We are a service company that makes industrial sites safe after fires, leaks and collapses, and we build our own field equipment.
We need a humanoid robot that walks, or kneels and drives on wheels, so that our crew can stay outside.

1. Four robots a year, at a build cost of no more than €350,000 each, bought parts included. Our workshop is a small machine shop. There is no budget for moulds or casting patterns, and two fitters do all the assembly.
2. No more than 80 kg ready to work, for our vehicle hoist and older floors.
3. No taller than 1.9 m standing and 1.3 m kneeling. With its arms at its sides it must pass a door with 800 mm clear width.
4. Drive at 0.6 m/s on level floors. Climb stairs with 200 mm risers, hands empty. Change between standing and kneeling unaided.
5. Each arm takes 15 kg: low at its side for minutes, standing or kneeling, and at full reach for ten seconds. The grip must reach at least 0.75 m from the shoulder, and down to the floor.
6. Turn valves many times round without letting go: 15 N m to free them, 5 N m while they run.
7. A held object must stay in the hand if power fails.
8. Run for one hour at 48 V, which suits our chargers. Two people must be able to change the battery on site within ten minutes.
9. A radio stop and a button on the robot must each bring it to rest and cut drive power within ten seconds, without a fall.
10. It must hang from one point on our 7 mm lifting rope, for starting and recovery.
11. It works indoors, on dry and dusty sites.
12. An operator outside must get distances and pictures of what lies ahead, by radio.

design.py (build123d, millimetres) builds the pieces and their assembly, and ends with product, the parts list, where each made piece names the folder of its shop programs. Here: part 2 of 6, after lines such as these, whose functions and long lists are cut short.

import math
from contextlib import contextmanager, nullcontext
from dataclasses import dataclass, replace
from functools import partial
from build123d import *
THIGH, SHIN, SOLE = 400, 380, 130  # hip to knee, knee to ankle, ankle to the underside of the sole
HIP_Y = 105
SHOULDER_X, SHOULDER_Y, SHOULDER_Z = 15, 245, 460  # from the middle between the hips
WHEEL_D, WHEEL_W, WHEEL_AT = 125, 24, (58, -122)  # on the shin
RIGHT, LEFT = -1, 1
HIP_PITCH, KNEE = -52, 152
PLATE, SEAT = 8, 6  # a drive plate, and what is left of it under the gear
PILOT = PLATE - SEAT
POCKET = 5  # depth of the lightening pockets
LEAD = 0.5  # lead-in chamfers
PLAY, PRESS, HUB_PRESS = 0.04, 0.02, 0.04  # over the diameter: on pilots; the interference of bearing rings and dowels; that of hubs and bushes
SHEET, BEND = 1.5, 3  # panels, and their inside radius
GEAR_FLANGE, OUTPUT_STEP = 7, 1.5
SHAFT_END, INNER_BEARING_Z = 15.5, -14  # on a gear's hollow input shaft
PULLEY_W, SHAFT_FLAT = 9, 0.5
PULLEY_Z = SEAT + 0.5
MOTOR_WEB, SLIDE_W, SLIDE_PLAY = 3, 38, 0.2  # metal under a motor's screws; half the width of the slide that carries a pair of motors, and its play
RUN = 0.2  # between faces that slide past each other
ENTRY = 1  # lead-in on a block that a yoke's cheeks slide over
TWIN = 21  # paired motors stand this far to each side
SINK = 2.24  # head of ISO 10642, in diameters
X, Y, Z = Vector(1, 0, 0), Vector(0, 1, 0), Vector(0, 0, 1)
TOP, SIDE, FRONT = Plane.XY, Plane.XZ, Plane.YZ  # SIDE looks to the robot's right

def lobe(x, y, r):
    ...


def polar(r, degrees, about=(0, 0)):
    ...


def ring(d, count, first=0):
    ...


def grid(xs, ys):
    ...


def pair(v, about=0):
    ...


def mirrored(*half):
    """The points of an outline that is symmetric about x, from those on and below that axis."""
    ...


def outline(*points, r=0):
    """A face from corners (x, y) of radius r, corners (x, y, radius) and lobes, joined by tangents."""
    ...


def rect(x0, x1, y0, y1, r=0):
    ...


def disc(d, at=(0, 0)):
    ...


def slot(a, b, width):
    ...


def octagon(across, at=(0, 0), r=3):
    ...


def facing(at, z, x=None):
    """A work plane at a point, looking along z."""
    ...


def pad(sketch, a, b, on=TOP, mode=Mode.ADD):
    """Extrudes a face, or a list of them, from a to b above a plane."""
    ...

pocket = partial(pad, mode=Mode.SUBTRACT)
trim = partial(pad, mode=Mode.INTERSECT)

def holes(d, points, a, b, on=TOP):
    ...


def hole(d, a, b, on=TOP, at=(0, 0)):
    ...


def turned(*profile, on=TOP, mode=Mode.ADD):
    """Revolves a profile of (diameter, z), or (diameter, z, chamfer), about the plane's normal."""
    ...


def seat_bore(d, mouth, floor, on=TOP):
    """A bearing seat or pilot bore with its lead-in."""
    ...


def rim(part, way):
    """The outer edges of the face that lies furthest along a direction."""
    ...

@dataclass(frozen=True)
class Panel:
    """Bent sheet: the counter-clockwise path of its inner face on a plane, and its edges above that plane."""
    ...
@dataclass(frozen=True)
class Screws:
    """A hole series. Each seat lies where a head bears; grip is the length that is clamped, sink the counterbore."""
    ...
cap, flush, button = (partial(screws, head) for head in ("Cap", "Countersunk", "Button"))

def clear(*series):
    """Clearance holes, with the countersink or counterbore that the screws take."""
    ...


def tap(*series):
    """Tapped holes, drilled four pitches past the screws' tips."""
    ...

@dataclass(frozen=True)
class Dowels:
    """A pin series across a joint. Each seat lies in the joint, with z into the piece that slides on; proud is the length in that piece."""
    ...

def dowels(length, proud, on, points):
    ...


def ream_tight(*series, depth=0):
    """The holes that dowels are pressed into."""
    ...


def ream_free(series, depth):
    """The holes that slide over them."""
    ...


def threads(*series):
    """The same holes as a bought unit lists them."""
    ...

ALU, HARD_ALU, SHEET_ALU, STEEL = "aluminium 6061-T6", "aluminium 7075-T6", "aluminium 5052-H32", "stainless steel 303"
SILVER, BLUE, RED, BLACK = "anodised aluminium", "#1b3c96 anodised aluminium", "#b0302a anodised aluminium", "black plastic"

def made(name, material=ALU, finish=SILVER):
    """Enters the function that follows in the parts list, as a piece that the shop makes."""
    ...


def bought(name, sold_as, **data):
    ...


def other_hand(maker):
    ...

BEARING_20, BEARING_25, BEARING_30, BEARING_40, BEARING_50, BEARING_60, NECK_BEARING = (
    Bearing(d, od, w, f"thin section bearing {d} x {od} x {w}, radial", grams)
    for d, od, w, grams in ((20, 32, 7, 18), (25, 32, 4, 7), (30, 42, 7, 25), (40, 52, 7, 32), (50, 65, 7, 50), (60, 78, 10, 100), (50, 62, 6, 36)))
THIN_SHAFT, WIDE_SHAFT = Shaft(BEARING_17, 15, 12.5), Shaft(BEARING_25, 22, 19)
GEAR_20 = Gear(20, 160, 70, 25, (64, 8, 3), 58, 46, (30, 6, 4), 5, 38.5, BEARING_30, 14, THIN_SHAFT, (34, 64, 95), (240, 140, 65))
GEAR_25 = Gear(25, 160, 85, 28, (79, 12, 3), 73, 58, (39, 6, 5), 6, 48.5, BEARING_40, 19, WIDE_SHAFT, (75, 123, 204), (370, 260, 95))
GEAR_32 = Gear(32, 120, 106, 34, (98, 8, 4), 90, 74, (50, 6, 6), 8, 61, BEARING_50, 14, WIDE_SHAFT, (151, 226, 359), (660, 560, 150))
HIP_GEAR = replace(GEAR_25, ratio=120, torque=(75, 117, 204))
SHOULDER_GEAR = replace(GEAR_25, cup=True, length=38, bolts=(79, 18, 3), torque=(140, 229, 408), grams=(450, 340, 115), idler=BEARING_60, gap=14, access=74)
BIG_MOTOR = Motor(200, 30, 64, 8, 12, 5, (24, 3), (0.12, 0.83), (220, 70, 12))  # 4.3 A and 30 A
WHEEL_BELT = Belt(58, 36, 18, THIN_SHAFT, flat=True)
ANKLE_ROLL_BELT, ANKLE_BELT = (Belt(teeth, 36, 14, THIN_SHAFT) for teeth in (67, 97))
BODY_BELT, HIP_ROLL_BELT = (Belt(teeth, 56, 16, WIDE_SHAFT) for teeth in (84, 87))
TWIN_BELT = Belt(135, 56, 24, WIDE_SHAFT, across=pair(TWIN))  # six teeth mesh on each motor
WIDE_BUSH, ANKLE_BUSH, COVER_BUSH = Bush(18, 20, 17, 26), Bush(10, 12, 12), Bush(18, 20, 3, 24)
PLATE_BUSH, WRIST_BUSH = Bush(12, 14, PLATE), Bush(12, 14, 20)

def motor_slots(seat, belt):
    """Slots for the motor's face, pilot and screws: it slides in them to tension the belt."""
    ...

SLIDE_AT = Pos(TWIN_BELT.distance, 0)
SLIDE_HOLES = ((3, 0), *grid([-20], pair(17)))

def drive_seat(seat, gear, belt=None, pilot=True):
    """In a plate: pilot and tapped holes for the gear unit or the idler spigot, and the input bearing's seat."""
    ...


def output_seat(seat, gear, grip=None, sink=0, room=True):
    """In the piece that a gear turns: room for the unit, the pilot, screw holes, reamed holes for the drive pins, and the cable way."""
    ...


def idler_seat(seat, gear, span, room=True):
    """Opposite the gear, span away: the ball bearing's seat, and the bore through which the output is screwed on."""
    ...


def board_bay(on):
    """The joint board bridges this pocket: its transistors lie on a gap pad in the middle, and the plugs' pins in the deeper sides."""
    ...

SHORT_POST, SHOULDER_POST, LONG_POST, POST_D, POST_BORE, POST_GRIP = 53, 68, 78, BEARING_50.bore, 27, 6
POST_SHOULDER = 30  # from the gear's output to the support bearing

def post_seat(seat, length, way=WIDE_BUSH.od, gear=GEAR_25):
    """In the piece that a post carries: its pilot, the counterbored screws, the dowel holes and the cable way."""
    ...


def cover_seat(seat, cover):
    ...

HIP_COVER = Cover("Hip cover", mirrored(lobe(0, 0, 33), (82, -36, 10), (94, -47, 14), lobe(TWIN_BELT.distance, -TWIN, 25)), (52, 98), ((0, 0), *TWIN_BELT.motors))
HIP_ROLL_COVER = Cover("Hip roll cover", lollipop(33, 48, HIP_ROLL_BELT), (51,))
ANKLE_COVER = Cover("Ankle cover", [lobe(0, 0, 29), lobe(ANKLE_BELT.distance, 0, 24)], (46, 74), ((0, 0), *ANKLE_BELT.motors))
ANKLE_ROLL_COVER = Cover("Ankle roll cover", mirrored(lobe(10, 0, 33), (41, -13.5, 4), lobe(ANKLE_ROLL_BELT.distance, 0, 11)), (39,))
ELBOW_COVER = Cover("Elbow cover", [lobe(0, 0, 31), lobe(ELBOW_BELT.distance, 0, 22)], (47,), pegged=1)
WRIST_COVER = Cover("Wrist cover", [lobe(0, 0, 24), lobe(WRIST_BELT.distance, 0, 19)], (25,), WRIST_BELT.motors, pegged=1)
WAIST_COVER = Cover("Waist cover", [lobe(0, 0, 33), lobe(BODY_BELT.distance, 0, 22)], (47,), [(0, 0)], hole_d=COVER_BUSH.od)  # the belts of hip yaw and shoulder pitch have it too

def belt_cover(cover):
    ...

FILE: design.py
@made("Elbow cover", finish=BLUE)
def make_elbow_cover():
    return belt_cover(ELBOW_COVER)


@made("Wrist cover", finish=BLUE)
def make_wrist_cover():
    return belt_cover(WRIST_COVER)


@made("Waist cover", finish=BLUE)
def make_waist_cover():
    return belt_cover(WAIST_COVER)


def make_fan(size, guard):
    bore = size - 3
    with BuildPart() as fan:
        pad(rect(*pair(size / 2), *pair(size / 2), r=4), 0, 10)
        hole(bore, 0, 10)
        pad(disc(size / 2), 0, 9)
        pad([outline(*(polar(r, 360 * k / 7 + a) for r, a in ((size / 4 - 1, 0), (bore / 2 - 1, 14), (bore / 2 - 1, 44), (size / 4 - 1, 32)))) for k in range(7)], 4, 6)
        pad([slot(polar(size / 5, a), polar(bore / 2, a), 2) for a in (45, 135, 225, 315)], 0, 2)
        if guard:  # wire finger guard
            for d in (18, 30, 42):
                turned((d, 10), (d + 3, 10), (d + 3, 11.5), (d, 11.5))
            pad([slot(polar(9.8, a), polar(size / 2, a), 1.4) for a in (45, 135, 225, 315)], 9.5, 11)
        holes(4 if guard else 3.4, grid(pair(0.4 * size), pair(0.4 * size)), 0, 10)
    return fan.part


def fan_screws(on=TOP):
    """From behind the panel into a 50 mm fan."""
    return button(4, 10, SHEET, Plane(on.location * Pos(0, 0, -SHEET) * Rot(180, 0, 0)), grid(pair(20), pair(20)))


bought("Motor fan", "axial fan 40 x 40 x 10, 12 V 1 W", material="PBT", finish=BLACK, grams=14)(partial(make_fan, 40, False))
bought("Body fan", "axial fan 50 x 50 x 10, 12 V 1.2 W, with finger guard", material="PBT", finish=BLACK, grams=26, threads=threads(fan_screws()))(partial(make_fan, 50, True))


def spacer(d, length, thread=4):
    """A round bar, tapped at both ends."""
    with BuildPart() as bar:
        turned((0, 0), (d, 0, LEAD), (d, length, LEAD), (0, length))
        hole(thread, 0, 15)
        hole(thread, length - 15, length)
    return bar.part


def cheek(gear, radius, reach, half_width, cover=None, belt=None, seat=TOP):
    """The side of a yoke, in the frame of its drive; x points to the yoke's base."""
    with BuildPart() as part:
        pad(outline(*mirrored(lobe(0, 0, radius), (reach, -half_width, 4))), -PILOT, SEAT)
        chamfer(rim(part, Z), 1)
        drive_seat(seat, gear, belt)
        if cover:
            cover_seat(seat, cover)
        else:
            pocket(rect(radius + 2, reach - 14, *pair(half_width - 8), r=5), -PILOT, POCKET - PILOT)
        clear(cheek_screws(TOP, reach, half_width))
        ream_free(cheek_dowels(TOP, reach, half_width), PLATE)
    return part.part


def cheek_holes(reach, half_width):
    return grid([reach - 7], (*pair(half_width - 16), *pair(half_width - 28)))


def cheek_screws(seat, reach, half_width):
    return flush(5, 16, PLATE, seat.offset(SEAT), cheek_holes(reach, half_width))


def cheek_dowels(seat, reach, half_width):
    """Driven in through the cheek, they carry the drive's torque and line the two bearings up."""
    return dowels(16, PLATE, seat.offset(-PILOT), grid([reach - 7], pair(half_width - 6)))


# ================================================================ hip
HIP_SEAT = 74  # both cheeks of the yoke, from the hip's centre
BRIDGE_TOP, BRIDGE_NOSE, BRIDGE_T, BRIDGE_W = 103, 85, 12, 34
THIGH_W = 65  # half the thigh's width
HIP_CROSS_H, HIP_CHEEK_R = 42, 46
HIP_ROLL_LEAN = 7  # the roll motor stands this far inward, out of the way of the thigh as it swings out
HIP_YAW_Z = BRIDGE_TOP - PILOT + SHORT_POST + GEAR_25.length
HIP_YAW_OUT = facing((0, 0, HIP_YAW_Z), Z)


def roll_seat(x, motor):
    return facing((x, 0, 0), X * math.copysign(1, x), motor)


def pitch_seat(side, y, at=(0, 0), bearing=0):
    """On a link's right or left: the seat of a pitch drive whose motor lies at a bearing from +x towards +z."""
    x, z = polar(1, bearing)
    return facing((at[0], side * y, at[1]), Y * side, Vector(x, 0, z))


HIP_REAR, HIP_FRONT = roll_seat(-HIP_SEAT, Z), roll_seat(HIP_SEAT, Z)
BRIDGE_SCREWS = cheek_screws(HIP_REAR, BRIDGE_TOP, BRIDGE_W) + cheek_screws(HIP_FRONT, BRIDGE_NOSE, BRIDGE_W)
BRIDGE_DOWELS = (cheek_dowels(HIP_REAR, BRIDGE_TOP, BRIDGE_W), cheek_dowels(HIP_FRONT, BRIDGE_NOSE, BRIDGE_W))


@made("Hip bridge", HARD_ALU)
def make_hip_bridge():
    end, under, chin = HIP_SEAT - PILOT, BRIDGE_TOP - BRIDGE_T, BRIDGE_NOSE - 13
    with BuildPart() as bridge:
        pad(outline((-end, under + ENTRY), (ENTRY - end, under), (26, under, 30), (54, chin, 12), (end - ENTRY, chin), (end, chin + ENTRY), (end, BRIDGE_NOSE), (42, BRIDGE_TOP, 50), (-end, BRIDGE_TOP)), *pair(BRIDGE_W), SIDE)
        post_seat(HIP_YAW_OUT, SHORT_POST)
        tap(BRIDGE_SCREWS)
        ream_tight(*BRIDGE_DOWELS)
    return bridge.part


def hip_roll_seat(side, on=HIP_REAR):
    return Plane(on.location * Rot(0, 0, -side * HIP_ROLL_LEAN))


@made("Hip rear cheek right")
def make_hip_rear_cheek_right():
    return cheek(GEAR_25, HIP_CHEEK_R, BRIDGE_TOP, BRIDGE_W, HIP_ROLL_COVER, HIP_ROLL_BELT, hip_roll_seat(RIGHT, TOP))


@made("Hip rear cheek left")
def make_hip_rear_cheek_left():
    return other_hand(make_hip_rear_cheek_right)


@made("Hip front cheek")
def make_hip_front_cheek():
    return cheek(GEAR_25, HIP_CHEEK_R, BRIDGE_NOSE, BRIDGE_W)


HIP_CABLE_X = 30


@made("Hip cross")
def make_hip_cross():
    half = THIGH_W - SEAT - GEAR_25.gap
    with BuildPart() as cross:
        pad(rect(*pair(half), *pair(HIP_CROSS_H), r=2), GEAR_25.length - OUTPUT_STEP - HIP_SEAT, HIP_SEAT - GEAR_25.gap, FRONT)
        trim(rect(GEAR_25.length - OUTPUT_STEP - HIP_SEAT, HIP_SEAT - GEAR_25.gap, *pair(HIP_CROSS_H), r=10), *pair(half), SIDE)
        output_seat(HIP_REAR, GEAR_25, room=False)
        idler_seat(HIP_FRONT, GEAR_25, 2 * HIP_SEAT, room=False)
        output_seat(pitch_seat(RIGHT, THIGH_W - SEAT), GEAR_25)
        idler_seat(pitch_seat(LEFT, THIGH_W - SEAT), GEAR_25, 2 * (THIGH_W - SEAT), room=False)
        hole(20, *pair(HIP_CROSS_H), at=(HIP_CABLE_X, 0))
    return cross.part


# ================================================================ thigh
THIGH_IN = THIGH_W - PLATE
HIP_R, KNEE_R, KNEE_AT = 45, 56, (0, -THIGH)
HIP_BELT_BEARING, KNEE_BELT_BEARING = 256, 75
KNEE_SEAT = 46
CARRIER_IN = KNEE_SEAT - PILOT
KNEE_WAY, KNEE_LIP = 34.5, 3.5  # half the width of the channel by which the pulleys leave the thigh, and the carrier's lip that shuts it
THIGH_FRONT = Panel(((62, -386), (93.5, -322), (80.5, -212), (32, -94)), SIDE, pair(THIGH_W - 1))
THIGH_BACK = Panel(((-72, -68), (-86, -112), (-85, -160), (-30, -308)), SIDE, pair(THIGH_W - 1))
THIGH_SHAPE = [lobe(*KNEE_AT, KNEE_R), *((*p, BEND + 1) for p in THIGH_FRONT.path[:-1]), (24.5, -76, 6), lobe(0, 0, HIP_R), (-57, -58, 6),
               (-70, -61.7, 6), *((*p, BEND + 1) for p in THIGH_BACK.path[1:-1]), (-27.4, -315, 8)]
THIGH_BARS = ((27, -122), (20, -151), (-2, -165), (-68, -148), (-73, -92), (62, -208))
CARRIER_HOLES = ((78, -336), (50, -393), (29, -438), (-48, -406), (-34, -355), (-16, -303), (66, -252))
REST_BAR_D = 14  # it lies behind the back panel, where the shin's rubber pad lands
REST_BAR = tuple(THIGH_BACK.face(2).from_local_coords((15, 0, -SHEET - REST_BAR_D / 2)))[::2]
VENT_ROWS, VENT_PITCH, VENT_W, VENT_HALF = 14, 7, 3, 42
SINK_L, SINK_W, SINK_H, SINK_SLIT = 42, 84, {1: 31, -1: 25}, 1  # motor clamp, with the height of its fan's side and of its jaw
FIN_GAP, FIN_PITCH, FIN_DEPTH = 3.6, 5.4, {1: 14, -1: 7}


def hip_seat(side):
    return pitch_seat(side, THIGH_W - SEAT, bearing=HIP_BELT_BEARING)


def knee_seat(side):
    return pitch_seat(side, KNEE_SEAT, KNEE_AT, KNEE_BELT_BEARING)


def side_screws(side, y, points, d=4, length=16, grip=PLATE):
    """Countersunk screws through a link's right or left plate."""
    return Screws("Countersunk", d, length, grip, tuple(facing((x, side * y, z), Y * side).location for x, z in points))


def side_dowels(side, y, points, length, proud):
    return Dowels(length, proud, tuple(facing((x, side * y, z), Y * side).location for x, z in points))


def carrier_dowels(side):
    """They put the knee's gear and its idler on one axis. They are driven in from outside, and on through the carrier to free it."""
    return side_dowels(side, THIGH_IN, ((63, -362), (-29, -338)), 16, PLATE)


def inner_face(side, y, at, bearing):
    """On the inside of a link's right or left plate."""
    x, z = polar(1, bearing)
    return facing((at[0], side * y, at[1]), Y * -side, Vector(x, 0, z))


def thigh_board(side):
    return inner_face(side, THIGH_IN, (4, -214), 9)


def thigh_panel_screws(panel, places, ys=pair(THIGH_W - PLATE / 2)):
    rows = [button(3, 6, SHEET, panel.face(k), grid([s], ys)) for k, s in places]
    return sum(rows[1:], rows[0])


FRONT_PLACES, BACK_PLACES = ((0, 30), (1, 20), (2, 20), (2, 100)), ((0, 37), (2, 40), (2, 125))


@made("Thigh plate right")
def make_thigh_plate_right():
    knee = knee_seat(RIGHT)
    with BuildPart() as plate:
        pad(outline(*THIGH_SHAPE), THIGH_IN, THIGH_W, SIDE)
        chamfer(rim(plate, -Y), 1)
        drive_seat(hip_seat(RIGHT), HIP_GEAR, TWIN_BELT)
        pocket(outline(lobe(0, 0, 38), *(lobe(x, y, 20) for x, y in TWIN_BELT.motors)), THIGH_IN - KNEE_SEAT, THIGH_IN - KNEE_SEAT + POCKET, knee)  # for the knee belt
        pocket(rect(-KNEE_R - 1, 0, *pair(KNEE_WAY)), THIGH_IN - KNEE_SEAT, THIGH_IN - KNEE_SEAT + POCKET, knee)
        holes(5.5, SLIDE_HOLES, 0, THIGH_W - KNEE_SEAT, Plane(knee.location * SLIDE_AT))  # a key reaches the slide's screws, to tension that belt
        pocket([outline((27, -134), (38, -134), (58, -184), (12, -184), (12, -166), (27, -158), r=5), outline((-63, -162), (-16, -162), (-16, -189), (-61, -196), r=5)], THIGH_IN, THIGH_IN + POCKET, SIDE)
        pocket(rect(60, 90, *pair(34), r=6), -PILOT, POCKET - PILOT, hip_seat(RIGHT))
        board_bay(thigh_board(RIGHT))
        holes(3.4, [(-14 - 22 * k, -167) for k in range(3)], THIGH_IN, THIGH_W, SIDE)  # for cable ties
        clear(side_screws(RIGHT, THIGH_W, (*THIGH_BARS, REST_BAR, *CARRIER_HOLES)))
        ream_free(carrier_dowels(RIGHT), PLATE)
        edge = [THIGH_W - PLATE / 2]
        tap(HIP_COVER.screws(hip_seat(RIGHT)), thigh_panel_screws(THIGH_FRONT, FRONT_PLACES, edge), thigh_panel_screws(THIGH_BACK, BACK_PLACES, edge))
    return plate.part


@made("Thigh plate left")
def make_thigh_plate_left():
    return other_hand(make_thigh_plate_right)


@made("Knee carrier right")
def make_knee_carrier_right():
    """Inside the thigh plate it holds the knee's gear and motors, and hides their belt. With the front panel off, and their screws and dowels out,
    both carriers slide out of the thigh's end with the shin, and the belt lies open."""
    knee, face = knee_seat(RIGHT), THIGH_IN - KNEE_SEAT
    lip = (disc(2 * KNEE_R) - disc(2 * (KNEE_R - KNEE_LIP))).intersect(rect(-KNEE_R - 1, 0, *pair(KNEE_WAY - SLIDE_PLAY))).faces()[0]
    with BuildPart() as carrier:
        pad(outline(lobe(*KNEE_AT, KNEE_R), (61, -385, 6), (92, -322, 6), (76, -238, 10), (-4, -250, 10), (-27, -305, 10)), CARRIER_IN, THIGH_IN, SIDE)
        pad(lip, face, face + POCKET - SLIDE_PLAY, knee)
        drive_seat(knee, GEAR_32, TWIN_BELT)
        pocket(outline(lobe(0, 0, 38), *(lobe(x, y, 19) for x, y in TWIN_BELT.motors)), SEAT, face, knee)
        pocket(rect(62, 90, *pair(28), r=8), -PILOT, SEAT - 2, knee)
        pocket(slot((66, 0), (86, 0), 11), -PILOT, SEAT, knee)  # cable way, too narrow for a finger
        circle, count, d = GEAR_32.bolts
        holes(d, ring(circle, count), 0, face, knee)
        holes(4, CARRIER_HOLES, CARRIER_IN, THIGH_IN, SIDE)
        ream_tight(carrier_dowels(RIGHT), depth=THIGH_IN - CARRIER_IN)
    return carrier.part


@made("Knee carrier left")
def make_knee_carrier_left():
    return other_hand(make_knee_carrier_right)


@made("Thigh bar")
def make_thigh_bar():
    return spacer(10, 2 * THIGH_IN)


@made("Rest bar")
def make_rest_bar():
    return spacer(REST_BAR_D, 2 * THIGH_IN)


@made("Thigh front panel", SHEET_ALU)
def make_thigh_front_panel():
    long_row, short_row = ((-1, -0.37), (-0.31, 0.31), (0.37, 1)), ((-1, -0.7), (-0.64, -0.03), (0.03, 0.64), (0.7, 1))
    vents = [slot((22 + k * VENT_PITCH, a * VENT_HALF + VENT_W / 2), (22 + k * VENT_PITCH, b * VENT_HALF - VENT_W / 2), VENT_W)
             for k in range(VENT_ROWS) for a, b in (short_row if k % 2 else long_row)]
    with BuildPart() as panel:
        pad(THIGH_FRONT.section(), *THIGH_FRONT.edges, SIDE)
        pocket(vents, -SHEET, 0, THIGH_FRONT.face(2))
        pocket(rect(-10, 18, *pair(40), r=8), -SHEET, 0, THIGH_FRONT.face(0))  # opening at the knee
        clear(thigh_panel_screws(THIGH_FRONT, FRONT_PLACES))
    return panel.part


@made("Thigh back panel", SHEET_ALU)
def make_thigh_back_panel():
    with BuildPart() as panel:
        pad(THIGH_BACK.section(), *THIGH_BACK.edges, SIDE)
        pocket(slot((24, -32), (24, 32), 11), -SHEET, 0, THIGH_BACK.face(1))  # the cooling air leaves here
        clear(thigh_panel_screws(THIGH_BACK, BACK_PLACES))
    return panel.part


# Motor clamp, in its own frame: z along the motors, x away from the gear
SINK_Z = -52
SINK_FAN = facing((SINK_H[1], 0, SINK_L / 2), X)
SINK_SCREWS = cap(3, 35, SINK_H[1] - 6, SINK_FAN.offset(-6), [(0, v) for v in pair(17)], sink=6)
SINK_FAN_SCREWS = cap(3, 16, 10, SINK_FAN.offset(10), [(-16, -16), (16, 16)])


def clamp_half(way):
    """Two finned halves are drawn together on a pair of motors. The fan blows into five grooves that run across both motors, and are open at both ends."""
    top, floor = way * SINK_H[way], way * (SINK_H[way] - FIN_DEPTH[way])
    with BuildPart() as half:
        pad(outline(*mirrored((way * SINK_SLIT / 2, -SINK_W / 2), (top, -SINK_W / 2, 2))), 0, SINK_L)
        holes(BIG_MOTOR.d + PLAY, [(0, y) for y in pair(TWIN)], 0, SINK_L)
        if way > 0:
            pocket([rect(floor, top, *pair(FIN_GAP / 2, SINK_L / 2 + k * FIN_PITCH)) for k in range(-2, 3)], *pair(SINK_W / 2), SIDE)
            clear(SINK_SCREWS)
            tap(SINK_FAN_SCREWS)
        else:
            pocket([rect(floor, top, *pair(FIN_GAP / 2, s * (8 + k * FIN_PITCH))) for s, k in grid((-1, 1), range(6))], 0, SINK_L)
            tap(SINK_SCREWS)
    return half.part


@made("Motor clamp")
def make_motor_clamp():
    return clamp_half(1)


@made("Motor clamp jaw")
def make_motor_clamp_jaw():
    return clamp_half(-1)


# ================================================================ shin
SHIN_W = 56
SHIN_IN = SHIN_W - PLATE
ANKLE_R, ANKLE_AT, ANKLE_BELT_BEARING, WHEEL_BELT_BEARING = 38, (0, -SHIN), 83, 235
KNEE_BLOCK_HOLES, KNEE_HUB_R = ((56, -62), (60, -87), (22, -87)), 39
KNEE_DOWELS = ((67, -73), (9, -95))  # they carry the knee's torque into the shin
REST_PAD, REST_W, REST_T = (86, 106), 80, 12  # rubber on the back wall: the thigh lies on it at the end of the knee's range, and the motors rest
WALL_L, WALL_HOLES = 146, (14, 112, 132)
SHIN_WALLS = (((-3.5, -144), 264.5), ((75, -152), 259.5))  # top end and bearing of the outer face, back and front
GEARHEAD_D, GEARHEAD_PILOT, GEARHEAD_RATIO, GEARHEAD_PEAK, AXLE_D = 42, 24, 43, 15, 12
WHEEL_IN, RIM_D = SHIN_W + 3, 78
KNEE_CABLE_Y, KNEE_CABLE_BEARING = 10, 286


def ankle_seat(side):
    return pitch_seat(side, SHIN_W - SEAT, ANKLE_AT, ANKLE_BELT_BEARING)


def wheel_seat(side):
    return pitch_seat(side, SHIN_W - SEAT, WHEEL_AT, WHEEL_BELT_BEARING)


def shin_board(side):
    return inner_face(side, SHIN_IN, (22, -216), 85)


def wall_plane(front):
    """The outer face of a shin wall: x runs down the shin."""
    top, bearing = SHIN_WALLS[front]
    (x, z), (nx, nz) = polar(1, bearing), polar(1, bearing + (90 if front else -90))
    return facing((top[0], 0, top[1]), Vector(nx, 0, nz), Vector(x, 0, z))


def wall_holes():
    places = [wall_plane(front).from_local_coords((s, 0, -PLATE / 2)) for front in (0, 1) for s in WALL_HOLES]
    return [(p.X, p.Z) for p in places]


def knee_dowels(side):
    return side_dowels(side, SHIN_IN, KNEE_DOWELS, 16, PLATE)


def gearhead_screws(seat):
    return flush(3, 16, PLATE, seat.offset(SEAT), ring(34, 4, 45))

@made("Shin plate right")
def make_shin_plate_right():
    with BuildPart() as plate:
        pad(outline((68, -48, 8), (46, -43, 5), (-2, -94, 10), (-21, -300, 20), (-26, -346, 10), lobe(*ANKLE_AT, ANKLE_R), (40, -352, 30), (77, -152, 20), (88, -122, 20)), SHIN_IN, SHIN_W, SIDE)
        chamfer(rim(plate, -Y), 1)
        drive_seat(ankle_seat(RIGHT), GEAR_20, ANKLE_BELT)
        seat_bore(GEARHEAD_PILOT + PLAY, -PILOT, SEAT, wheel_seat(RIGHT))
        motor_slots(wheel_seat(RIGHT), WHEEL_BELT)
        board_bay(shin_board(RIGHT))
        holes(4.5, [(22 + 17 * k, -220 - 12 * k) for k in (-1, 0, 1)], SHIN_IN, SHIN_W, SIDE)  # they air the board's bay
        pocket(rect(52, 68, *pair(22), r=5), -PILOT, POCKET - PILOT, ankle_seat(RIGHT))
        clear(side_screws(RIGHT, SHIN_W, KNEE_BLOCK_HOLES, 5), side_screws(RIGHT, SHIN_W, wall_holes(), 3), gearhead_screws(wheel_seat(RIGHT)))
        ream_free(knee_dowels(RIGHT), PLATE)
        cover_seat(ankle_seat(RIGHT), ANKLE_COVER)
        cover_seat(wheel_seat(RIGHT), WRIST_COVER)
    return plate.part


@made("Shin plate left")
def make_shin_plate_left():
    return other_hand(make_shin_plate_right)


@made("Knee block right", HARD_ALU)
def make_knee_block_right():
    drive, idler = KNEE_SEAT - GEAR_32.length + OUTPUT_STEP, KNEE_SEAT - GEAR_32.gap
    feet = [lobe(*p, 7) for p in (KNEE_BLOCK_HOLES[0], KNEE_DOWELS[0], KNEE_BLOCK_HOLES[1], KNEE_DOWELS[1])]
    x, z = polar(1, KNEE_CABLE_BEARING)
    with BuildPart() as block:
        pad(outline(lobe(0, 0, KNEE_HUB_R + 1), *feet[1:]), -idler, drive, SIDE)
        pad(outline(*feet), *pair(SHIN_IN), SIDE)
        output_seat(pitch_seat(RIGHT, KNEE_SEAT), GEAR_32, room=False)
        idler_seat(pitch_seat(LEFT, KNEE_SEAT), GEAR_32, 2 * KNEE_SEAT, room=False)
        hole(14, 20, 110, facing((0, KNEE_CABLE_Y, 0), Vector(x, 0, z), Y))
        hole(20, -idler, drive, SIDE, (35, -41))
        hole(14, *pair(SHIN_IN), SIDE, (43, -77))
        tap(*(side_screws(side, SHIN_W, KNEE_BLOCK_HOLES, 5) for side in (RIGHT, LEFT)))
        ream_tight(knee_dowels(RIGHT), knee_dowels(LEFT))
    return block.part


@made("Knee block left", HARD_ALU)
def make_knee_block_left():
    return other_hand(make_knee_block_right)


FLOW_SENSOR_SCREWS = cap(3, 16, 10, TOP.offset(10), [(WALL_HOLES[0], y) for y in pair(16)])


@made("Shin wall")
def make_shin_wall():
    with BuildPart() as wall:
        pad(rect(0, WALL_L, *pair(SHIN_IN)), -PLATE, 0)
        pocket([slot((32, y), (WALL_L - 12, y), 9) for y in (-28, -14, 0, 14, 28)], -1.5, 0)  # ribs
        pocket([rect(24, REST_PAD[0] + 4, *pair(SHIN_IN - 3), r=6), rect(REST_PAD[1] - 4, WALL_L - 6, *pair(SHIN_IN - 13), r=6)], -PLATE, -3.5)
        tap(FLOW_SENSOR_SCREWS, *(side_screws(side, SHIN_W, [(s, -PLATE / 2) for s in WALL_HOLES], 3) for side in (RIGHT, LEFT)))
        hole(PLATE_BUSH.od, -PLATE, 0, at=(WALL_HOLES[0], 0))  # for the sensor's lead
    return wall.part


@made("Knee rest", "rubber", "black rubber")
def make_knee_rest():
    with BuildPart() as rest:
        pad(rect(*REST_PAD, *pair(REST_W / 2), r=3), 0, REST_T)
    return rest.part


@bought("Flow sensor", "optical flow sensor 12 V with lens", material="ABS", finish=BLACK, grams=15)
def make_flow_sensor():
    with BuildPart() as sensor:
        pad(rect(*pair(11, WALL_HOLES[0]), *pair(21), r=3), 0, 10)
        pad(disc(14, (WALL_HOLES[0], 0)), 10, 15)
        clear(FLOW_SENSOR_SCREWS)
    return sensor.part


# The gearhead lies between the shin plates, in the frame of its belt drive; the wheel is at the far end
GEARHEAD_FAR = -2 * (SHIN_W - SEAT)
GEARHEAD_SCREWS = gearhead_screws(TOP) + gearhead_screws(facing((0, 0, GEARHEAD_FAR), -Z))
HUB_Z = SEAT - SHIN_W - WHEEL_IN  # the wheel's inner face
AXLE_SCREW = flush(6, 16, 4, facing((0, 0, HUB_Z - WHEEL_W + 1), -Z), [(0, 0)])
GEARHEAD = f"planetary gearbox {GEARHEAD_D} mm, {GEARHEAD_RATIO} to 1, {GEARHEAD_PEAK} N m, with input and output bearings"


@bought("Gearhead case", GEARHEAD, material="steel", finish="bright steel", grams=380, threads=threads(GEARHEAD_SCREWS))
def make_gearhead_case():
    near, far, bore = -PILOT, GEARHEAD_FAR + PILOT, THIN_SHAFT.d + 0.1
    with BuildPart() as case:
        turned((bore, SEAT - 1), (GEARHEAD_PILOT, SEAT - 1, LEAD), (GEARHEAD_PILOT, near), (GEARHEAD_D, near), (GEARHEAD_D, far), (GEARHEAD_PILOT, far),
               (GEARHEAD_PILOT, far - PLATE + 1, LEAD), (16.1, far - PLATE + 1), (16.1, far + 16), (34, far + 16), (34, near - 16), (bore, near - 16))
        tap(GEARHEAD_SCREWS)
    return case.part


@bought("Gearhead sun shaft", GEARHEAD, material="steel", finish="grey steel", grams=60)
def make_gearhead_sun_shaft():
    with BuildPart() as shaft:
        turned((0, SHAFT_END), (THIN_SHAFT.d, SHAFT_END, 0.3), (THIN_SHAFT.d, -PILOT - 16.1), (24, -PILOT - 16.1), (24, -22), (8, -22), (8, -39.9), (0, -39.9))
        pocket(rect(THIN_SHAFT.d / 2 - SHAFT_FLAT, THIN_SHAFT.d, *pair(THIN_SHAFT.d)), PULLEY_Z, SHAFT_END)  # flat for the pulley
    return shaft.part


@bought("Gearhead output", GEARHEAD, material="steel", finish="bright steel", grams=160, threads=threads(AXLE_SCREW))
def make_gearhead_output():
    inside, end = GEARHEAD_FAR + PILOT + 16.1, HUB_Z - WHEEL_W + 5
    with BuildPart() as shaft:
        turned((0, -40), (33, -40), (33, inside), (16, inside), (16, HUB_Z), (AXLE_D, HUB_Z), (AXLE_D, end, LEAD), (0, end))
        pad(rect(4, 7.5, *pair(2)), end + 1, HUB_Z - 1)  # parallel key 4 x 4, DIN 6885
        tap(AXLE_SCREW)
    return shaft.part


SPOKE_T, SPOKE_FORK, SPOKE_FIRST, BOSS_D, KEYWAY = 3.2, 13, 30, 32, 7.8  # three forked spokes, and a single one between each two
HUB_PROFILE = ((AXLE_D + 0.02, 0, LEAD), (RIM_D, 0, LEAD), (RIM_D, WHEEL_W, LEAD), (RIM_D - 8, WHEEL_W), (RIM_D - 8, WHEEL_W - 4.8), (AXLE_D + 0.02, WHEEL_W - 4.8))


@made("Wheel hub")
def make_wheel_hub():
    """z points outward from the wheel's inner face."""
    rim_r, boss_r = RIM_D / 2 - 4.5, BOSS_D / 2
    with BuildSketch() as windows:
        Circle(rim_r)
        Circle(boss_r, mode=Mode.SUBTRACT)
        with PolarLocations(RIM_D / 4, 3), Locations(*grid([0], pair(SPOKE_FORK / 2))):
            Rectangle(RIM_D / 2, SPOKE_T, mode=Mode.SUBTRACT)
        with PolarLocations(RIM_D / 4, 3, 60):
            Rectangle(RIM_D / 2, SPOKE_T, mode=Mode.SUBTRACT)
        fillet([v for v in windows.vertices() if abs(v.Y) > 0.01], 2.2)
    with BuildPart() as hub:
        turned(*HUB_PROFILE)
        pocket([Rot(0, 0, SPOKE_FIRST) * window for window in windows.faces()], 0, WHEEL_W)
        pocket(rect(0, KEYWAY, *pair(2.01)), 0, WHEEL_W)
    return hub.part


@made("Axle cap", STEEL, "stainless steel")
def make_axle_cap():
    with BuildPart() as washer:
        turned((6.6, WHEEL_W - 4.8), (21, WHEEL_W - 4.8), (21, WHEEL_W - 1, 1), (SINK * 6, WHEEL_W - 1), (6.6, WHEEL_W - 1 - (SINK * 6 - 6.6) / 2))
    return washer.part


@bought("Tyre", "polyurethane tyre 125 x 24, 85 Shore A", material="TPU", finish="#c4c6bc plastic", grams=170)
def make_tyre():
    with BuildPart() as tyre:
        revolve(SIDE * outline((RIM_D / 2 + 0.03, 0), (WHEEL_D / 2, 0, 11.5), (WHEEL_D / 2, WHEEL_W, 11.5), (RIM_D / 2 + 0.03, WHEEL_W)), Axis.Z)
    return tyre.part


# ================================================================ ankle and foot
ANKLE_REAR, ANKLE_FRONT = roll_seat(-56, -Z), roll_seat(50, -Z)
ANKLE_CROSS_R, ANKLE_CABLE_X = 43, 24
YOKE_FOOT, YOKE_T, YOKE_W = 91, 12, 34  # underside of the yoke's base, its thickness and half width
COLLAR_D, COLLAR_GAP = 74, 1  # a collar on each cheek shuts the joint, and ends this far from the cross
HOUSING_R, HOUSING_WALL, HOUSING_RIB = 17.3, 1.3, (73.5, 18.5)  # over the roll motor; its ribs' place below the axis and to each side
SOLE_T, FOOT_T, HEEL, TOE, FOOT_W = 6, 10, -105, 112, 80
FOOT_TOP = -SOLE + SOLE_T + FOOT_T
YOKE_SCREWS = cheek_screws(ANKLE_REAR, YOKE_FOOT, YOKE_W) + cheek_screws(ANKLE_FRONT, YOKE_FOOT, YOKE_W)
YOKE_DOWELS = [cheek_dowels(seat, YOKE_FOOT, YOKE_W) for seat in (ANKLE_REAR, ANKLE_FRONT)]
HOUSING_SCREWS = flush(3, 16, PLATE, TOP.offset(SEAT), grid([HOUSING_RIB[0]], pair(HOUSING_RIB[1])))
SENSOR_HUB_SCREWS = cap(5, 16, 6.5, TOP.offset(6.5 - YOKE_FOOT), ring(26, 4, 45), sink=6)
SENSOR_RING_SCREWS = flush(5, 20, FOOT_T, facing((0, 0, FOOT_TOP - FOOT_T), -Z), ring(72, 4, 45))
CASTOR_D, CASTOR_H, CASTOR_TRAIL, CASTOR_Y, CASTOR_Z, CASTOR_SWIVEL = 60, 70, 16, 81, -57, 68
CASTOR_W, CASTOR_WEB = 23, 6  # half the width over the rollers, and between them
BRACKET_T, BRACKET_FOOT, BRACKET_R = 15, (40, 78), 12

SHIN_TILT = math.radians(HIP_PITCH + KNEE)
KNEE_HEIGHT = WHEEL_D / 2 + WHEEL_AT[0] * math.sin(SHIN_TILT) - WHEEL_AT[1] * math.cos(SHIN_TILT)
HIP_HEIGHT = KNEE_HEIGHT + THIGH * math.cos(math.radians(HIP_PITCH))
CASTOR_X = KNEE_HEIGHT - SHIN * math.cos(SHIN_TILT) - CASTOR_H  # on the foot, so that castors and wheels share the floor


@made("Ankle cross")
def make_ankle_cross():
    seat = SHIN_W - SEAT
    drive, idler = seat - GEAR_20.length + OUTPUT_STEP, seat - GEAR_20.gap
    ends = ANKLE_REAR.origin.X + GEAR_20.length - OUTPUT_STEP, ANKLE_FRONT.origin.X - GEAR_20.gap
    with BuildPart() as cross:
        pad(disc(2 * ANKLE_CROSS_R), *ends, FRONT)
        trim(rect(-drive, idler, *pair(ANKLE_CROSS_R + 1)), *ends, FRONT)
        pocket([rect(ends[0] + 3, ANKLE_CABLE_X - 9, s * 24.5, s * 34, r=4.4) for s in (-1, 1)], -20, drive, SIDE)  # they lighten it
        output_seat(ANKLE_REAR, GEAR_20, room=False)
        idler_seat(ANKLE_FRONT, GEAR_20, (ANKLE_FRONT.origin - ANKLE_REAR.origin).length, room=False)
        output_seat(pitch_seat(RIGHT, seat), GEAR_20, room=False)
        idler_seat(pitch_seat(LEFT, seat), GEAR_20, 2 * seat, room=False)
        hole(13, *pair(ANKLE_CROSS_R), at=(ANKLE_CABLE_X, 0))
    return cross.part


def ankle_cheek(to_cross, *drive):
    mouth = COLLAR_GAP - to_cross
    with BuildPart() as part:
        add(cheek(GEAR_20, ANKLE_R, YOKE_FOOT, YOKE_W, *drive))
        pad(disc(COLLAR_D), mouth, 0)
        seat_bore(GEAR_20.od + PLAY, mouth, 0)
        clear(HOUSING_SCREWS)
    return part.part


@made("Ankle rear cheek")
def make_ankle_rear_cheek():
    return ankle_cheek(GEAR_20.length - OUTPUT_STEP, ANKLE_ROLL_COVER, ANKLE_ROLL_BELT)


@made("Ankle front cheek")
def make_ankle_front_cheek():
    return ankle_cheek(GEAR_20.gap)


@made("Ankle housing")
def make_ankle_housing():
    """It shuts the yoke over the roll motor."""
    ends, axis, foot = (ANKLE_REAR.origin.X + PILOT, ANKLE_FRONT.origin.X - PILOT), -ANKLE_ROLL_BELT.distance, YOKE_T + RUN - YOKE_FOOT
    inside, toe = HOUSING_R - HOUSING_WALL, HOUSING_RIB[1] + 4
    with BuildPart() as housing:
        pad(outline((-toe, foot), (toe, foot), (toe, 4 - HOUSING_RIB[0], 2), (HOUSING_R, axis - 4, 6), lobe(0, axis, HOUSING_R), (-HOUSING_R, axis - 4, 6), (-toe, 4 - HOUSING_RIB[0], 2)), *ends, FRONT)
        pocket(outline((-inside + 1.5, foot - 1), (inside - 1.5, foot - 1), lobe(0, axis, inside)), *ends, FRONT)
        pocket(slot((ANKLE_CABLE_X, -7), (ANKLE_CABLE_X, 7), 10), axis, 0)  # cable way
        tap(HOUSING_SCREWS.moved(ANKLE_REAR.location), HOUSING_SCREWS.moved(ANKLE_FRONT.location))
    return housing.part


@made("Ankle base")
def make_ankle_base():
    with BuildPart() as base:
        pad(rect(ANKLE_REAR.origin.X + PILOT, ANKLE_FRONT.origin.X - PILOT, *pair(YOKE_W)), -YOKE_FOOT, YOKE_T - YOKE_FOOT)
        chamfer(rim(base, Z), ENTRY)
        pocket(rect(-38, -17, *pair(14), r=5), 3 - YOKE_FOOT, YOKE_T - YOKE_FOOT)
        pocket([rect(-38, 32, s * 18, s * (YOKE_W - 3), r=5) for s in (-1, 1)], -YOKE_FOOT, YOKE_T - YOKE_FOOT - 3)
        hole(ANKLE_BUSH.od, -YOKE_FOOT, YOKE_T - YOKE_FOOT, at=(ANKLE_CABLE_X, 0))
        clear(SENSOR_HUB_SCREWS)
        tap(YOKE_SCREWS)
        ream_tight(*YOKE_DOWELS)
    return base.part


def flexure_windows(inner, outer, spoke):
    """Four curved windows, which leave four spokes for the strain gauges."""
    r, width = (inner + outer) / 4, (outer - inner) / 2
    half = 45 - math.degrees(math.asin((spoke + width) / 2 / r))
    with BuildSketch() as windows:
        for k in range(4):
            SlotArc(Edge.make_three_point_arc(*(polar(r, 45 + 90 * k + a) for a in (-half, 0, half))), width)
    return list(windows.faces())


@made("Ankle force sensor", HARD_ALU)
def make_ankle_force_sensor():
    with BuildPart() as sensor:
        pad(octagon(84), FOOT_TOP, -YOKE_FOOT - 2)
        chamfer(rim(sensor, Z), 1)
        pocket(disc(60), FOOT_TOP, -YOKE_FOOT - 18)
        pocket(disc(60), -YOKE_FOOT - 8, -YOKE_FOOT)
        pad(disc(38), -YOKE_FOOT - 8, -YOKE_FOOT)
        pocket(flexure_windows(39, 59, 9), FOOT_TOP, -YOKE_FOOT)
        hole(10, FOOT_TOP, -YOKE_FOOT)
        tap(SENSOR_HUB_SCREWS, SENSOR_RING_SCREWS)
    return sensor.part


def gauge_board(bore, d, z):
    with BuildPart() as board:
        turned((bore, z), (d, z), (d, z + 1.2), (bore, z + 1.2))
    return board.part


GAUGES = partial(bought, sold_as="strain gauge bridges on a ring board with amplifier and CAN, 12 V", material="FR4", finish="green plastic")
GAUGES("Ankle gauge board", grams=3)(partial(gauge_board, 40, 58, -YOKE_FOOT - 8))


def bracket_screws(side):
    return flush(5, 25, FOOT_T, facing((CASTOR_X - BRACKET_T / 2, 0, FOOT_TOP - FOOT_T), -Z), [(0, -side * y) for y in (BRACKET_FOOT[0] + 7, BRACKET_FOOT[1] - 7)])


@made("Foot plate")
def make_foot_plate():
    with BuildPart() as plate:
        pad(rect(HEEL, TOE, *pair(FOOT_W), r=14), FOOT_TOP - FOOT_T, FOOT_TOP)
        chamfer(rim(plate, Z), 1)
        bays = [rect(HEEL + 8, -50, s * 3, s * (FOOT_W - 8), r=7) for s in (-1, 1)] + [rect(-44, 44, s * 48, s * (FOOT_W - 8), r=7) for s in (-1, 1)]
        bays += [rect(50, 72, s * 3, s * (FOOT_W - 8), r=7) for s in (-1, 1)] + [rect(78, TOE - 8, *pair(26), r=7), disc(56)]
        pocket(bays, FOOT_TOP - 7, FOOT_TOP)
        clear(SENSOR_RING_SCREWS, bracket_screws(RIGHT), bracket_screws(LEFT))
    return plate.part


@made("Sole", "rubber", "black rubber")
def make_sole():
    with BuildPart() as sole:
        pad(rect(HEEL + 2, TOE - 2, *pair(FOOT_W - 2), r=12), -SOLE, SOLE_T - SOLE)
    return sole.part


@made("Castor bracket")
def make_castor_bracket():
    """For the left foot it is turned over."""
    inner, outer = BRACKET_FOOT
    through = CASTOR_X - BRACKET_T, CASTOR_X, FRONT
    with BuildPart() as bracket:
        pad(outline((-inner, FOOT_TOP), (-outer, FOOT_TOP), (-CASTOR_Y - BRACKET_R, FOOT_TOP + 12, 10), lobe(-CASTOR_Y, CASTOR_Z, BRACKET_R),
                    (BRACKET_R - CASTOR_Y + 2, FOOT_TOP + 22, 12), (-inner, FOOT_TOP + 22, 4)), *through)
        hole(6.5, *through, (-CASTOR_Y, CASTOR_Z - 22))
        hole(10, *through, (-CASTOR_Y, CASTOR_Z))  # M10 for the castor's stem
        tap(bracket_screws(RIGHT))
    return bracket.part


CASTOR = "hooded swivel castor with two 60 mm rollers and a stud M10, for 50 kg"
CASTOR_AXLE = facing((CASTOR_TRAIL, 0, CASTOR_D / 2 - CASTOR_H), Y)


@bought("Castor stem", CASTOR, material="zinc steel", finish="zinc steel", grams=25, threads=[{"male": True, "d": 10, "pitch": 1.5, "from": [0, 0, 0], "to": [0, 0, 15]}])
def make_castor_stem():
    with BuildPart() as stem:
        turned((0, 15), (10, 15, 1), (10, 0), (8, 0), (8, -30), (0, -30))
        pad(outline(*ring(18.5, 6)), -3, 0)
    return stem.part


@bought("Castor hood", CASTOR, material="pa6", finish=BLACK, grams=40)
def make_castor_hood():
    with BuildPart() as hood:
        pad(disc(CASTOR_D + 6), *pair(CASTOR_W - 0.5), CASTOR_AXLE)
        pocket(outline(polar(60, -35), polar(60, 145), polar(90, 100), polar(90, 10)), *pair(CASTOR_W), CASTOR_AXLE)
        pad(disc(20), -33, -3.2)
        pad(disc(36), *pair(CASTOR_WEB), CASTOR_AXLE)
        for s in (-1, 1):
            hole(CASTOR_D + 2, s * CASTOR_WEB, s * CASTOR_W, CASTOR_AXLE)
        hole(6.2, *pair(CASTOR_WEB), CASTOR_AXLE)
        hole(8.2, -30.2, 0)
    return hood.part


@bought("Castor rollers", CASTOR, material="pa6", finish=BLACK, grams=70)
def make_castor_rollers():
    with BuildPart() as rollers:
        turned((0, 0), (6, 0), (6, CASTOR_WEB + RUN), (CASTOR_D, CASTOR_WEB + RUN), (CASTOR_D, CASTOR_W, 1.5), (44, CASTOR_W), (44, CASTOR_W - 1.5), (14, CASTOR_W - 1.5), (14, CASTOR_W), (0, CASTOR_W))
        mirror(about=TOP)
    return rollers.part


# ================================================================ pelvis (heights above the hips)
PELVIS_X, PELVIS_Y, PELVIS_SIDE, PELVIS_BACK, PELVIS_R = 96, 152, 26, 92, 14
PELVIS_Z, PELVIS_SEAM = (105, 218), 0.2
WAIST_Z, YAW_BELT_TURN = 123, 37  # seat of the waist gear; the yaw motors stand ahead of the hips
PELVIS_SHAPE = mirrored((-PELVIS_X, -PELVIS_BACK), (-PELVIS_SIDE, -PELVIS_Y), (PELVIS_SIDE, -PELVIS_Y), (PELVIS_X, -PELVIS_BACK))
PELVIS_FRONT = Panel(((PELVIS_SEAM, -PELVIS_Y), *PELVIS_SHAPE[2:6], (PELVIS_SEAM, PELVIS_Y)), TOP, PELVIS_Z, PELVIS_R)
PELVIS_REAR = Panel(((-PELVIS_SEAM, PELVIS_Y), *PELVIS_SHAPE[6:], *PELVIS_SHAPE[:2], (-PELVIS_SEAM, -PELVIS_Y)), TOP, PELVIS_Z, PELVIS_R)
PILLARS, PILLAR_D = grid(pair(58), pair(112)), 15  # let into floor and roof, they line the bearings of the one up with the gears of the other
FLOOR_Z, ROOF_Z = (WAIST_Z - SEAT, WAIST_Z + PILOT), (HIP_YAW_Z - PILOT, HIP_YAW_Z + SEAT)
WAIST_SEAT = facing((0, 0, WAIST_Z), -Z, -X)
PILLAR_FOOT_SCREWS = flush(4, 16, PLATE - PILOT, facing((0, 0, FLOOR_Z[0]), -Z), PILLARS)
PILLAR_HEAD_SCREWS = cap(4, 50, PELVIS_Z[1] + SHEET - ROOF_Z[0] - PILOT, TOP.offset(PELVIS_Z[1] + SHEET), PILLARS)
HIP_BOARDS = {side: facing((-64, side * 55, ROOF_Z[1]), Z, Y * side) for side in (RIGHT, LEFT)}
WAIST_BOARD = facing((66, 0, ROOF_Z[1]), Z, Y)
PELVIS_BOARDS = [*HIP_BOARDS.values(), WAIST_BOARD]
GYRO_AT, GYRO_SIZE = (74, 0), (36, 64, 52)
GYRO_SCREWS = cap(4, 16, PLATE, facing((*GYRO_AT, FLOOR_Z[0]), -Z), grid(pair(11), pair(24)))
WAIST_CABLE_HOLES = grid([46], pair(22))
FAN_HOLE = 46


def yaw_seat(side):
    return facing((0, side * HIP_Y, HIP_YAW_Z), Z, Vector(*polar(1, -side * YAW_BELT_TURN)))


def motor_place(seat, belt=BODY_BELT):
    return tuple(seat.from_local_coords(belt.motors[0]))[:2]


def pelvis_wall_screws(panel, heights=(FLOOR_Z[0] + PLATE / 2, ROOF_Z[0] + PLATE / 2)):
    rows = [button(3, 6, SHEET, panel.face(k), grid(along, heights)) for k, along in ((1, [14]), (2, [45, 139]), (3, [78]))]
    return sum(rows[1:], rows[0])


PELVIS_FANS = [Plane(PELVIS_REAR.face(k).location * Pos(s, 152)) for k, s in ((1, 50), (3, 42))]


def support(seat):
    """The outer face of the bearing that steadies a post in the pelvis."""
    return seat.offset(-GEAR_25.length - POST_SHOULDER - BEARING_50.width)


def support_seat(mouth):
    """That bearing is pressed in along the plane's normal."""
    seat_bore(BEARING_50.seat, 0, BEARING_50.width, mouth)
    hole(BEARING_50.od - 4, 0, 20, mouth)


def pillar_seats(face, floor):
    for at in PILLARS:
        seat_bore(PILLAR_D, face, floor, facing((*at, 0), Z))


@made("Pelvis floor")
def make_pelvis_floor():
    with BuildPart() as floor:
        pad(outline(*PELVIS_SHAPE, r=PELVIS_R), *FLOOR_Z)
        drive_seat(WAIST_SEAT, GEAR_25, BODY_BELT)
        for side in (RIGHT, LEFT):
            support_seat(support(yaw_seat(side)))
            hole(BIG_MOTOR.d + 6, *FLOOR_Z, at=motor_place(yaw_seat(side)))
            pocket(outline((-84, side * 28), (-44, side * 28), (-20, side * 50), (26, side * 50), (26, side * 68), (-22, side * 68), (-52, side * 100), (-84, side * 84), r=6), FLOOR_Z[1] - POCKET, FLOOR_Z[1])
        holes(PLATE_BUSH.od, WAIST_CABLE_HOLES, *FLOOR_Z)
        pillar_seats(FLOOR_Z[1], FLOOR_Z[1] - PILOT)
        clear(PILLAR_FOOT_SCREWS, GYRO_SCREWS)
        cover_seat(WAIST_SEAT, WAIST_COVER)
        tap(*(pelvis_wall_screws(panel, [FLOOR_Z[0] + PLATE / 2]) for panel in (PELVIS_FRONT, PELVIS_REAR)))
    return floor.part


@made("Pelvis roof")
def make_pelvis_roof():
    with BuildPart() as roof:
        pad(outline(*PELVIS_SHAPE, r=PELVIS_R), *ROOF_Z)
        support_seat(support(WAIST_SEAT))
        for side in (RIGHT, LEFT):
            drive_seat(yaw_seat(side), GEAR_25, BODY_BELT)
            cover_seat(yaw_seat(side), WAIST_COVER)
            pocket(rect(-34, 22, side * 37, side * 56, r=8), *ROOF_Z)
        hole(BIG_MOTOR.d + 4, *ROOF_Z, at=motor_place(WAIST_SEAT))
        for board in PELVIS_BOARDS:
            board_bay(board)
        pillar_seats(ROOF_Z[0], ROOF_Z[0] + PILOT)
        clear(PILLAR_HEAD_SCREWS)
        tap(*(pelvis_wall_screws(panel, [ROOF_Z[0] + PLATE / 2]) for panel in (PELVIS_FRONT, PELVIS_REAR)))
    return roof.part


@made("Pelvis pillar")
def make_pelvis_pillar():
    return spacer(PILLAR_D - PLAY, ROOF_Z[0] - FLOOR_Z[1] + 2 * PILOT)


@bought("Lid spacer", "distance tube 8 x 4.2 x 30", material="aluminium", finish="aluminium", grams=3)
def make_lid_spacer():
    with BuildPart() as tube:
        pad(disc(8), ROOF_Z[1], PELVIS_Z[1])
        hole(4.2, ROOF_Z[1], PELVIS_Z[1])
    return tube.part


@made("Pelvis lid", SHEET_ALU)
def make_pelvis_lid():
    """One of two halves. With the waist turned across, its screws lie open, and it slides out from under the chest to bare the boards."""
    with BuildPart() as lid:
        pad(outline(*PELVIS_SHAPE, r=PELVIS_R), PELVIS_Z[1], PELVIS_Z[1] + SHEET)
        trim(rect(PELVIS_SEAM, PELVIS_X + 1, *pair(PELVIS_Y + 1)), PELVIS_Z[1], PELVIS_Z[1] + SHEET)
        hole(POST_D + 4, PELVIS_Z[1], PELVIS_Z[1] + SHEET)
        clear(PILLAR_HEAD_SCREWS)
    return lid.part


@made("Pelvis front cover", SHEET_ALU)
def make_pelvis_front_cover():
    with BuildPart() as cover:
        pad(PELVIS_FRONT.section(), *PELVIS_Z)
        pocket(slot((116, 165), (150, 165), 6), -SHEET, 0, PELVIS_FRONT.face(2))
        clear(pelvis_wall_screws(PELVIS_FRONT))
    return cover.part


@made("Pelvis rear cover", SHEET_ALU)
def make_pelvis_rear_cover():
    with BuildPart() as cover:
        pad(PELVIS_REAR.section(), *PELVIS_Z)
        for fan in PELVIS_FANS:
            hole(FAN_HOLE, -SHEET, 0, fan)
            clear(fan_screws(fan))
        pocket(slot((110, 160), (110, 178), 4), -SHEET, 0, PELVIS_REAR.face(2))
        holes(2.5, grid((56, 84), (158, 186)), -SHEET, 0, PELVIS_REAR.face(2))
        clear(pelvis_wall_screws(PELVIS_REAR))
    return cover.part


def case(x, y, z, fixings=None, r=3):
    """The housing of a bought unit, with its tapped holes."""
    with BuildPart() as box:
        pad(rect(*x, *y, r=r), *z)
        chamfer(rim(box, Z), 1)
        if fixings:
            tap(fixings)
    return box.part


@bought("Gyro", "fibre optic gyro with inertial unit, 12 V 5 W", material="aluminium", finish="dark grey paint", grams=330, threads=threads(GYRO_SCREWS))
def make_gyro():
    return case(pair(GYRO_SIZE[0] / 2, GYRO_AT[0]), pair(GYRO_SIZE[1] / 2), (FLOOR_Z[1], FLOOR_Z[1] + GYRO_SIZE[2]), GYRO_SCREWS)


# ================================================================ chest (heights above the hips)
CHEST_W, CHEST_T, CHEST_BACK, CHEST_FRONT, CHEST_Z = 125, 6, -133, 110, (227, 524)
CHEST_IN = CHEST_W - CHEST_T
CHEST_SHAPE = ((-106, CHEST_Z[0]), (86, CHEST_Z[0]), (CHEST_FRONT, 305), (CHEST_FRONT, 462), (96, CHEST_Z[1]), (-106, CHEST_Z[1]), (CHEST_BACK, 460), (CHEST_BACK, 290))
BASE_T, DECK_T, BAR = 12, 6, 10
DECK_Z, CHEST_FLOOR_Z = CHEST_Z[1] - DECK_T, CHEST_Z[0] + BASE_T
PANEL_EDGES = pair(CHEST_IN - 0.3)
BACK_IN, FRONT_IN = CHEST_BACK + SHEET, CHEST_FRONT - SHEET
FRONT_PANEL = Panel(((85, 229), (FRONT_IN, 305), (FRONT_IN, 462), (95, 522)), SIDE, PANEL_EDGES)
BACK_PANEL = Panel(((-105.5, 522), (BACK_IN, 460), (BACK_IN, 294)), SIDE, PANEL_EDGES)
BAY_COVER = Panel(((CHEST_BACK, 316), (CHEST_BACK, 290), (-107, 229)), SIDE, PANEL_EDGES)
CHEST_BARS = ((BACK_IN + BAR / 2, 411), (BACK_IN + BAR / 2, 308), (FRONT_IN - BAR / 2, 450))
CHEST_LUG, LUG_END = (FRONT_IN - BAR / 2, 316), 92  # low in front two lugs hold the panel, and the battery passes between them
BAR_HOLES, HATCH_HOLES = pair(100), pair(40)
SHOULDER_AT = (SHOULDER_X, SHOULDER_Z)
YOKE_BASE = 100  # from the shoulder's centre to the end of its post
SHOULDER_SEAT = SHOULDER_Y - YOKE_BASE - SHOULDER_POST - SHOULDER_GEAR.length
PAD_T, PAD_HOLES = 15, grid(pair(67, SHOULDER_X), pair(41, SHOULDER_Z + 3))
TRAY_X, TRAY_Z = (-16, 90), (264, 272)  # the battery's tray and its rails
RAIL_X, RAIL_IN, RAIL_H, RAIL_GROOVE, TRAY_PLAY = (-22, 82), 104, 16, 111, 0.5
FLOOR_HOLES = [(x, CHEST_Z[0] + BASE_T / 2) for x in (-52, -12, 38, 68)]
DECK_HOLES = [(x, CHEST_Z[1] - 5) for x in (-80, -44, 45, 76)]
TRAY_HOLES = [(x, sum(TRAY_Z) / 2) for x in (-14, 20, 54)]

RIB_TIES = ((-22, 406), (56, 406))
BATTERY = ((TRAY_X[0], 88), pair(82), (TRAY_Z[1], 384))
BATTERY_SCREWS = flush(4, 16, PLATE, facing((0, 0, TRAY_Z[0]), -Z), grid((0, 70), pair(72)))
TRAY_SCREWS = cap(3, 16, TRAY_X[1] - RAIL_X[1], FRONT.offset(TRAY_X[1]), grid(pair((RAIL_GROOVE + CHEST_IN) / 2), [sum(TRAY_Z) / 2]))
COMPUTER_X, COMPUTER_Z, COMPUTER_T = (-118, -22), (286, 396), 42
COMPUTER_HOLES = grid((-96, -44), (312, 372))
LATCH_AT = ((14, 284), (14, 366))


def shoulder_seat(side):
    return facing((SHOULDER_X, side * SHOULDER_SEAT, SHOULDER_Z), Y * -side, -X)


def chest_screws(side, points, d=4):
    return side_screws(side, CHEST_W, points, d, 16 if d == 4 and points is not TRAY_HOLES else 12, CHEST_T)


def pad_screws(side):
    """They have play in their holes, and are tightened once the bearing has centred the pad on its post."""
    grip = PAD_T - 4.5
    return Screws("Cap", 4, 16, grip, side_screws(side, CHEST_W + grip, PAD_HOLES).seats, PAD_T - grip)


RIB_Y, RIB_TOE = SHOULDER_SEAT - PILOT, -17  # at the toe the screw comes down through the mast's gusset


def rib_screws(side):
    return flush(4, 16, DECK_T, TOP.offset(CHEST_Z[1]), [(x, side * RIB_Y) for x in (-66, 36)])


def toe_screws(side):
    return cap(4, 25, DECK_T + 10, TOP.offset(CHEST_Z[1] + 10), [(RIB_TOE, side * RIB_Y)])


def chest_board(side):
    return inner_face(side, CHEST_IN, (62, 345), 90)


def latch_screws(side, at):
    return Screws("Button", 3, 8, 3, tuple(facing((at[0] + x, side * (CHEST_W + 3), at[1]), Y * side).location for x in (10, 19)))


def panel_screws(bars, face):
    """Into the cross bars, through what lies on them."""
    seats = [facing((face, y, z), X * math.copysign(1, face)).location for _, z in bars for y in BAR_HOLES]
    return Screws("Button", 3, 8, abs(face - bars[0][0]) - BAR / 2, tuple(seats))


FRONT_PANEL_SCREWS, BACK_PANEL_SCREWS, BAY_SCREWS = panel_screws((CHEST_BARS[2], CHEST_LUG), CHEST_FRONT), panel_screws(CHEST_BARS[:1], CHEST_BACK), panel_screws(CHEST_BARS[1:2], CHEST_BACK - SHEET)
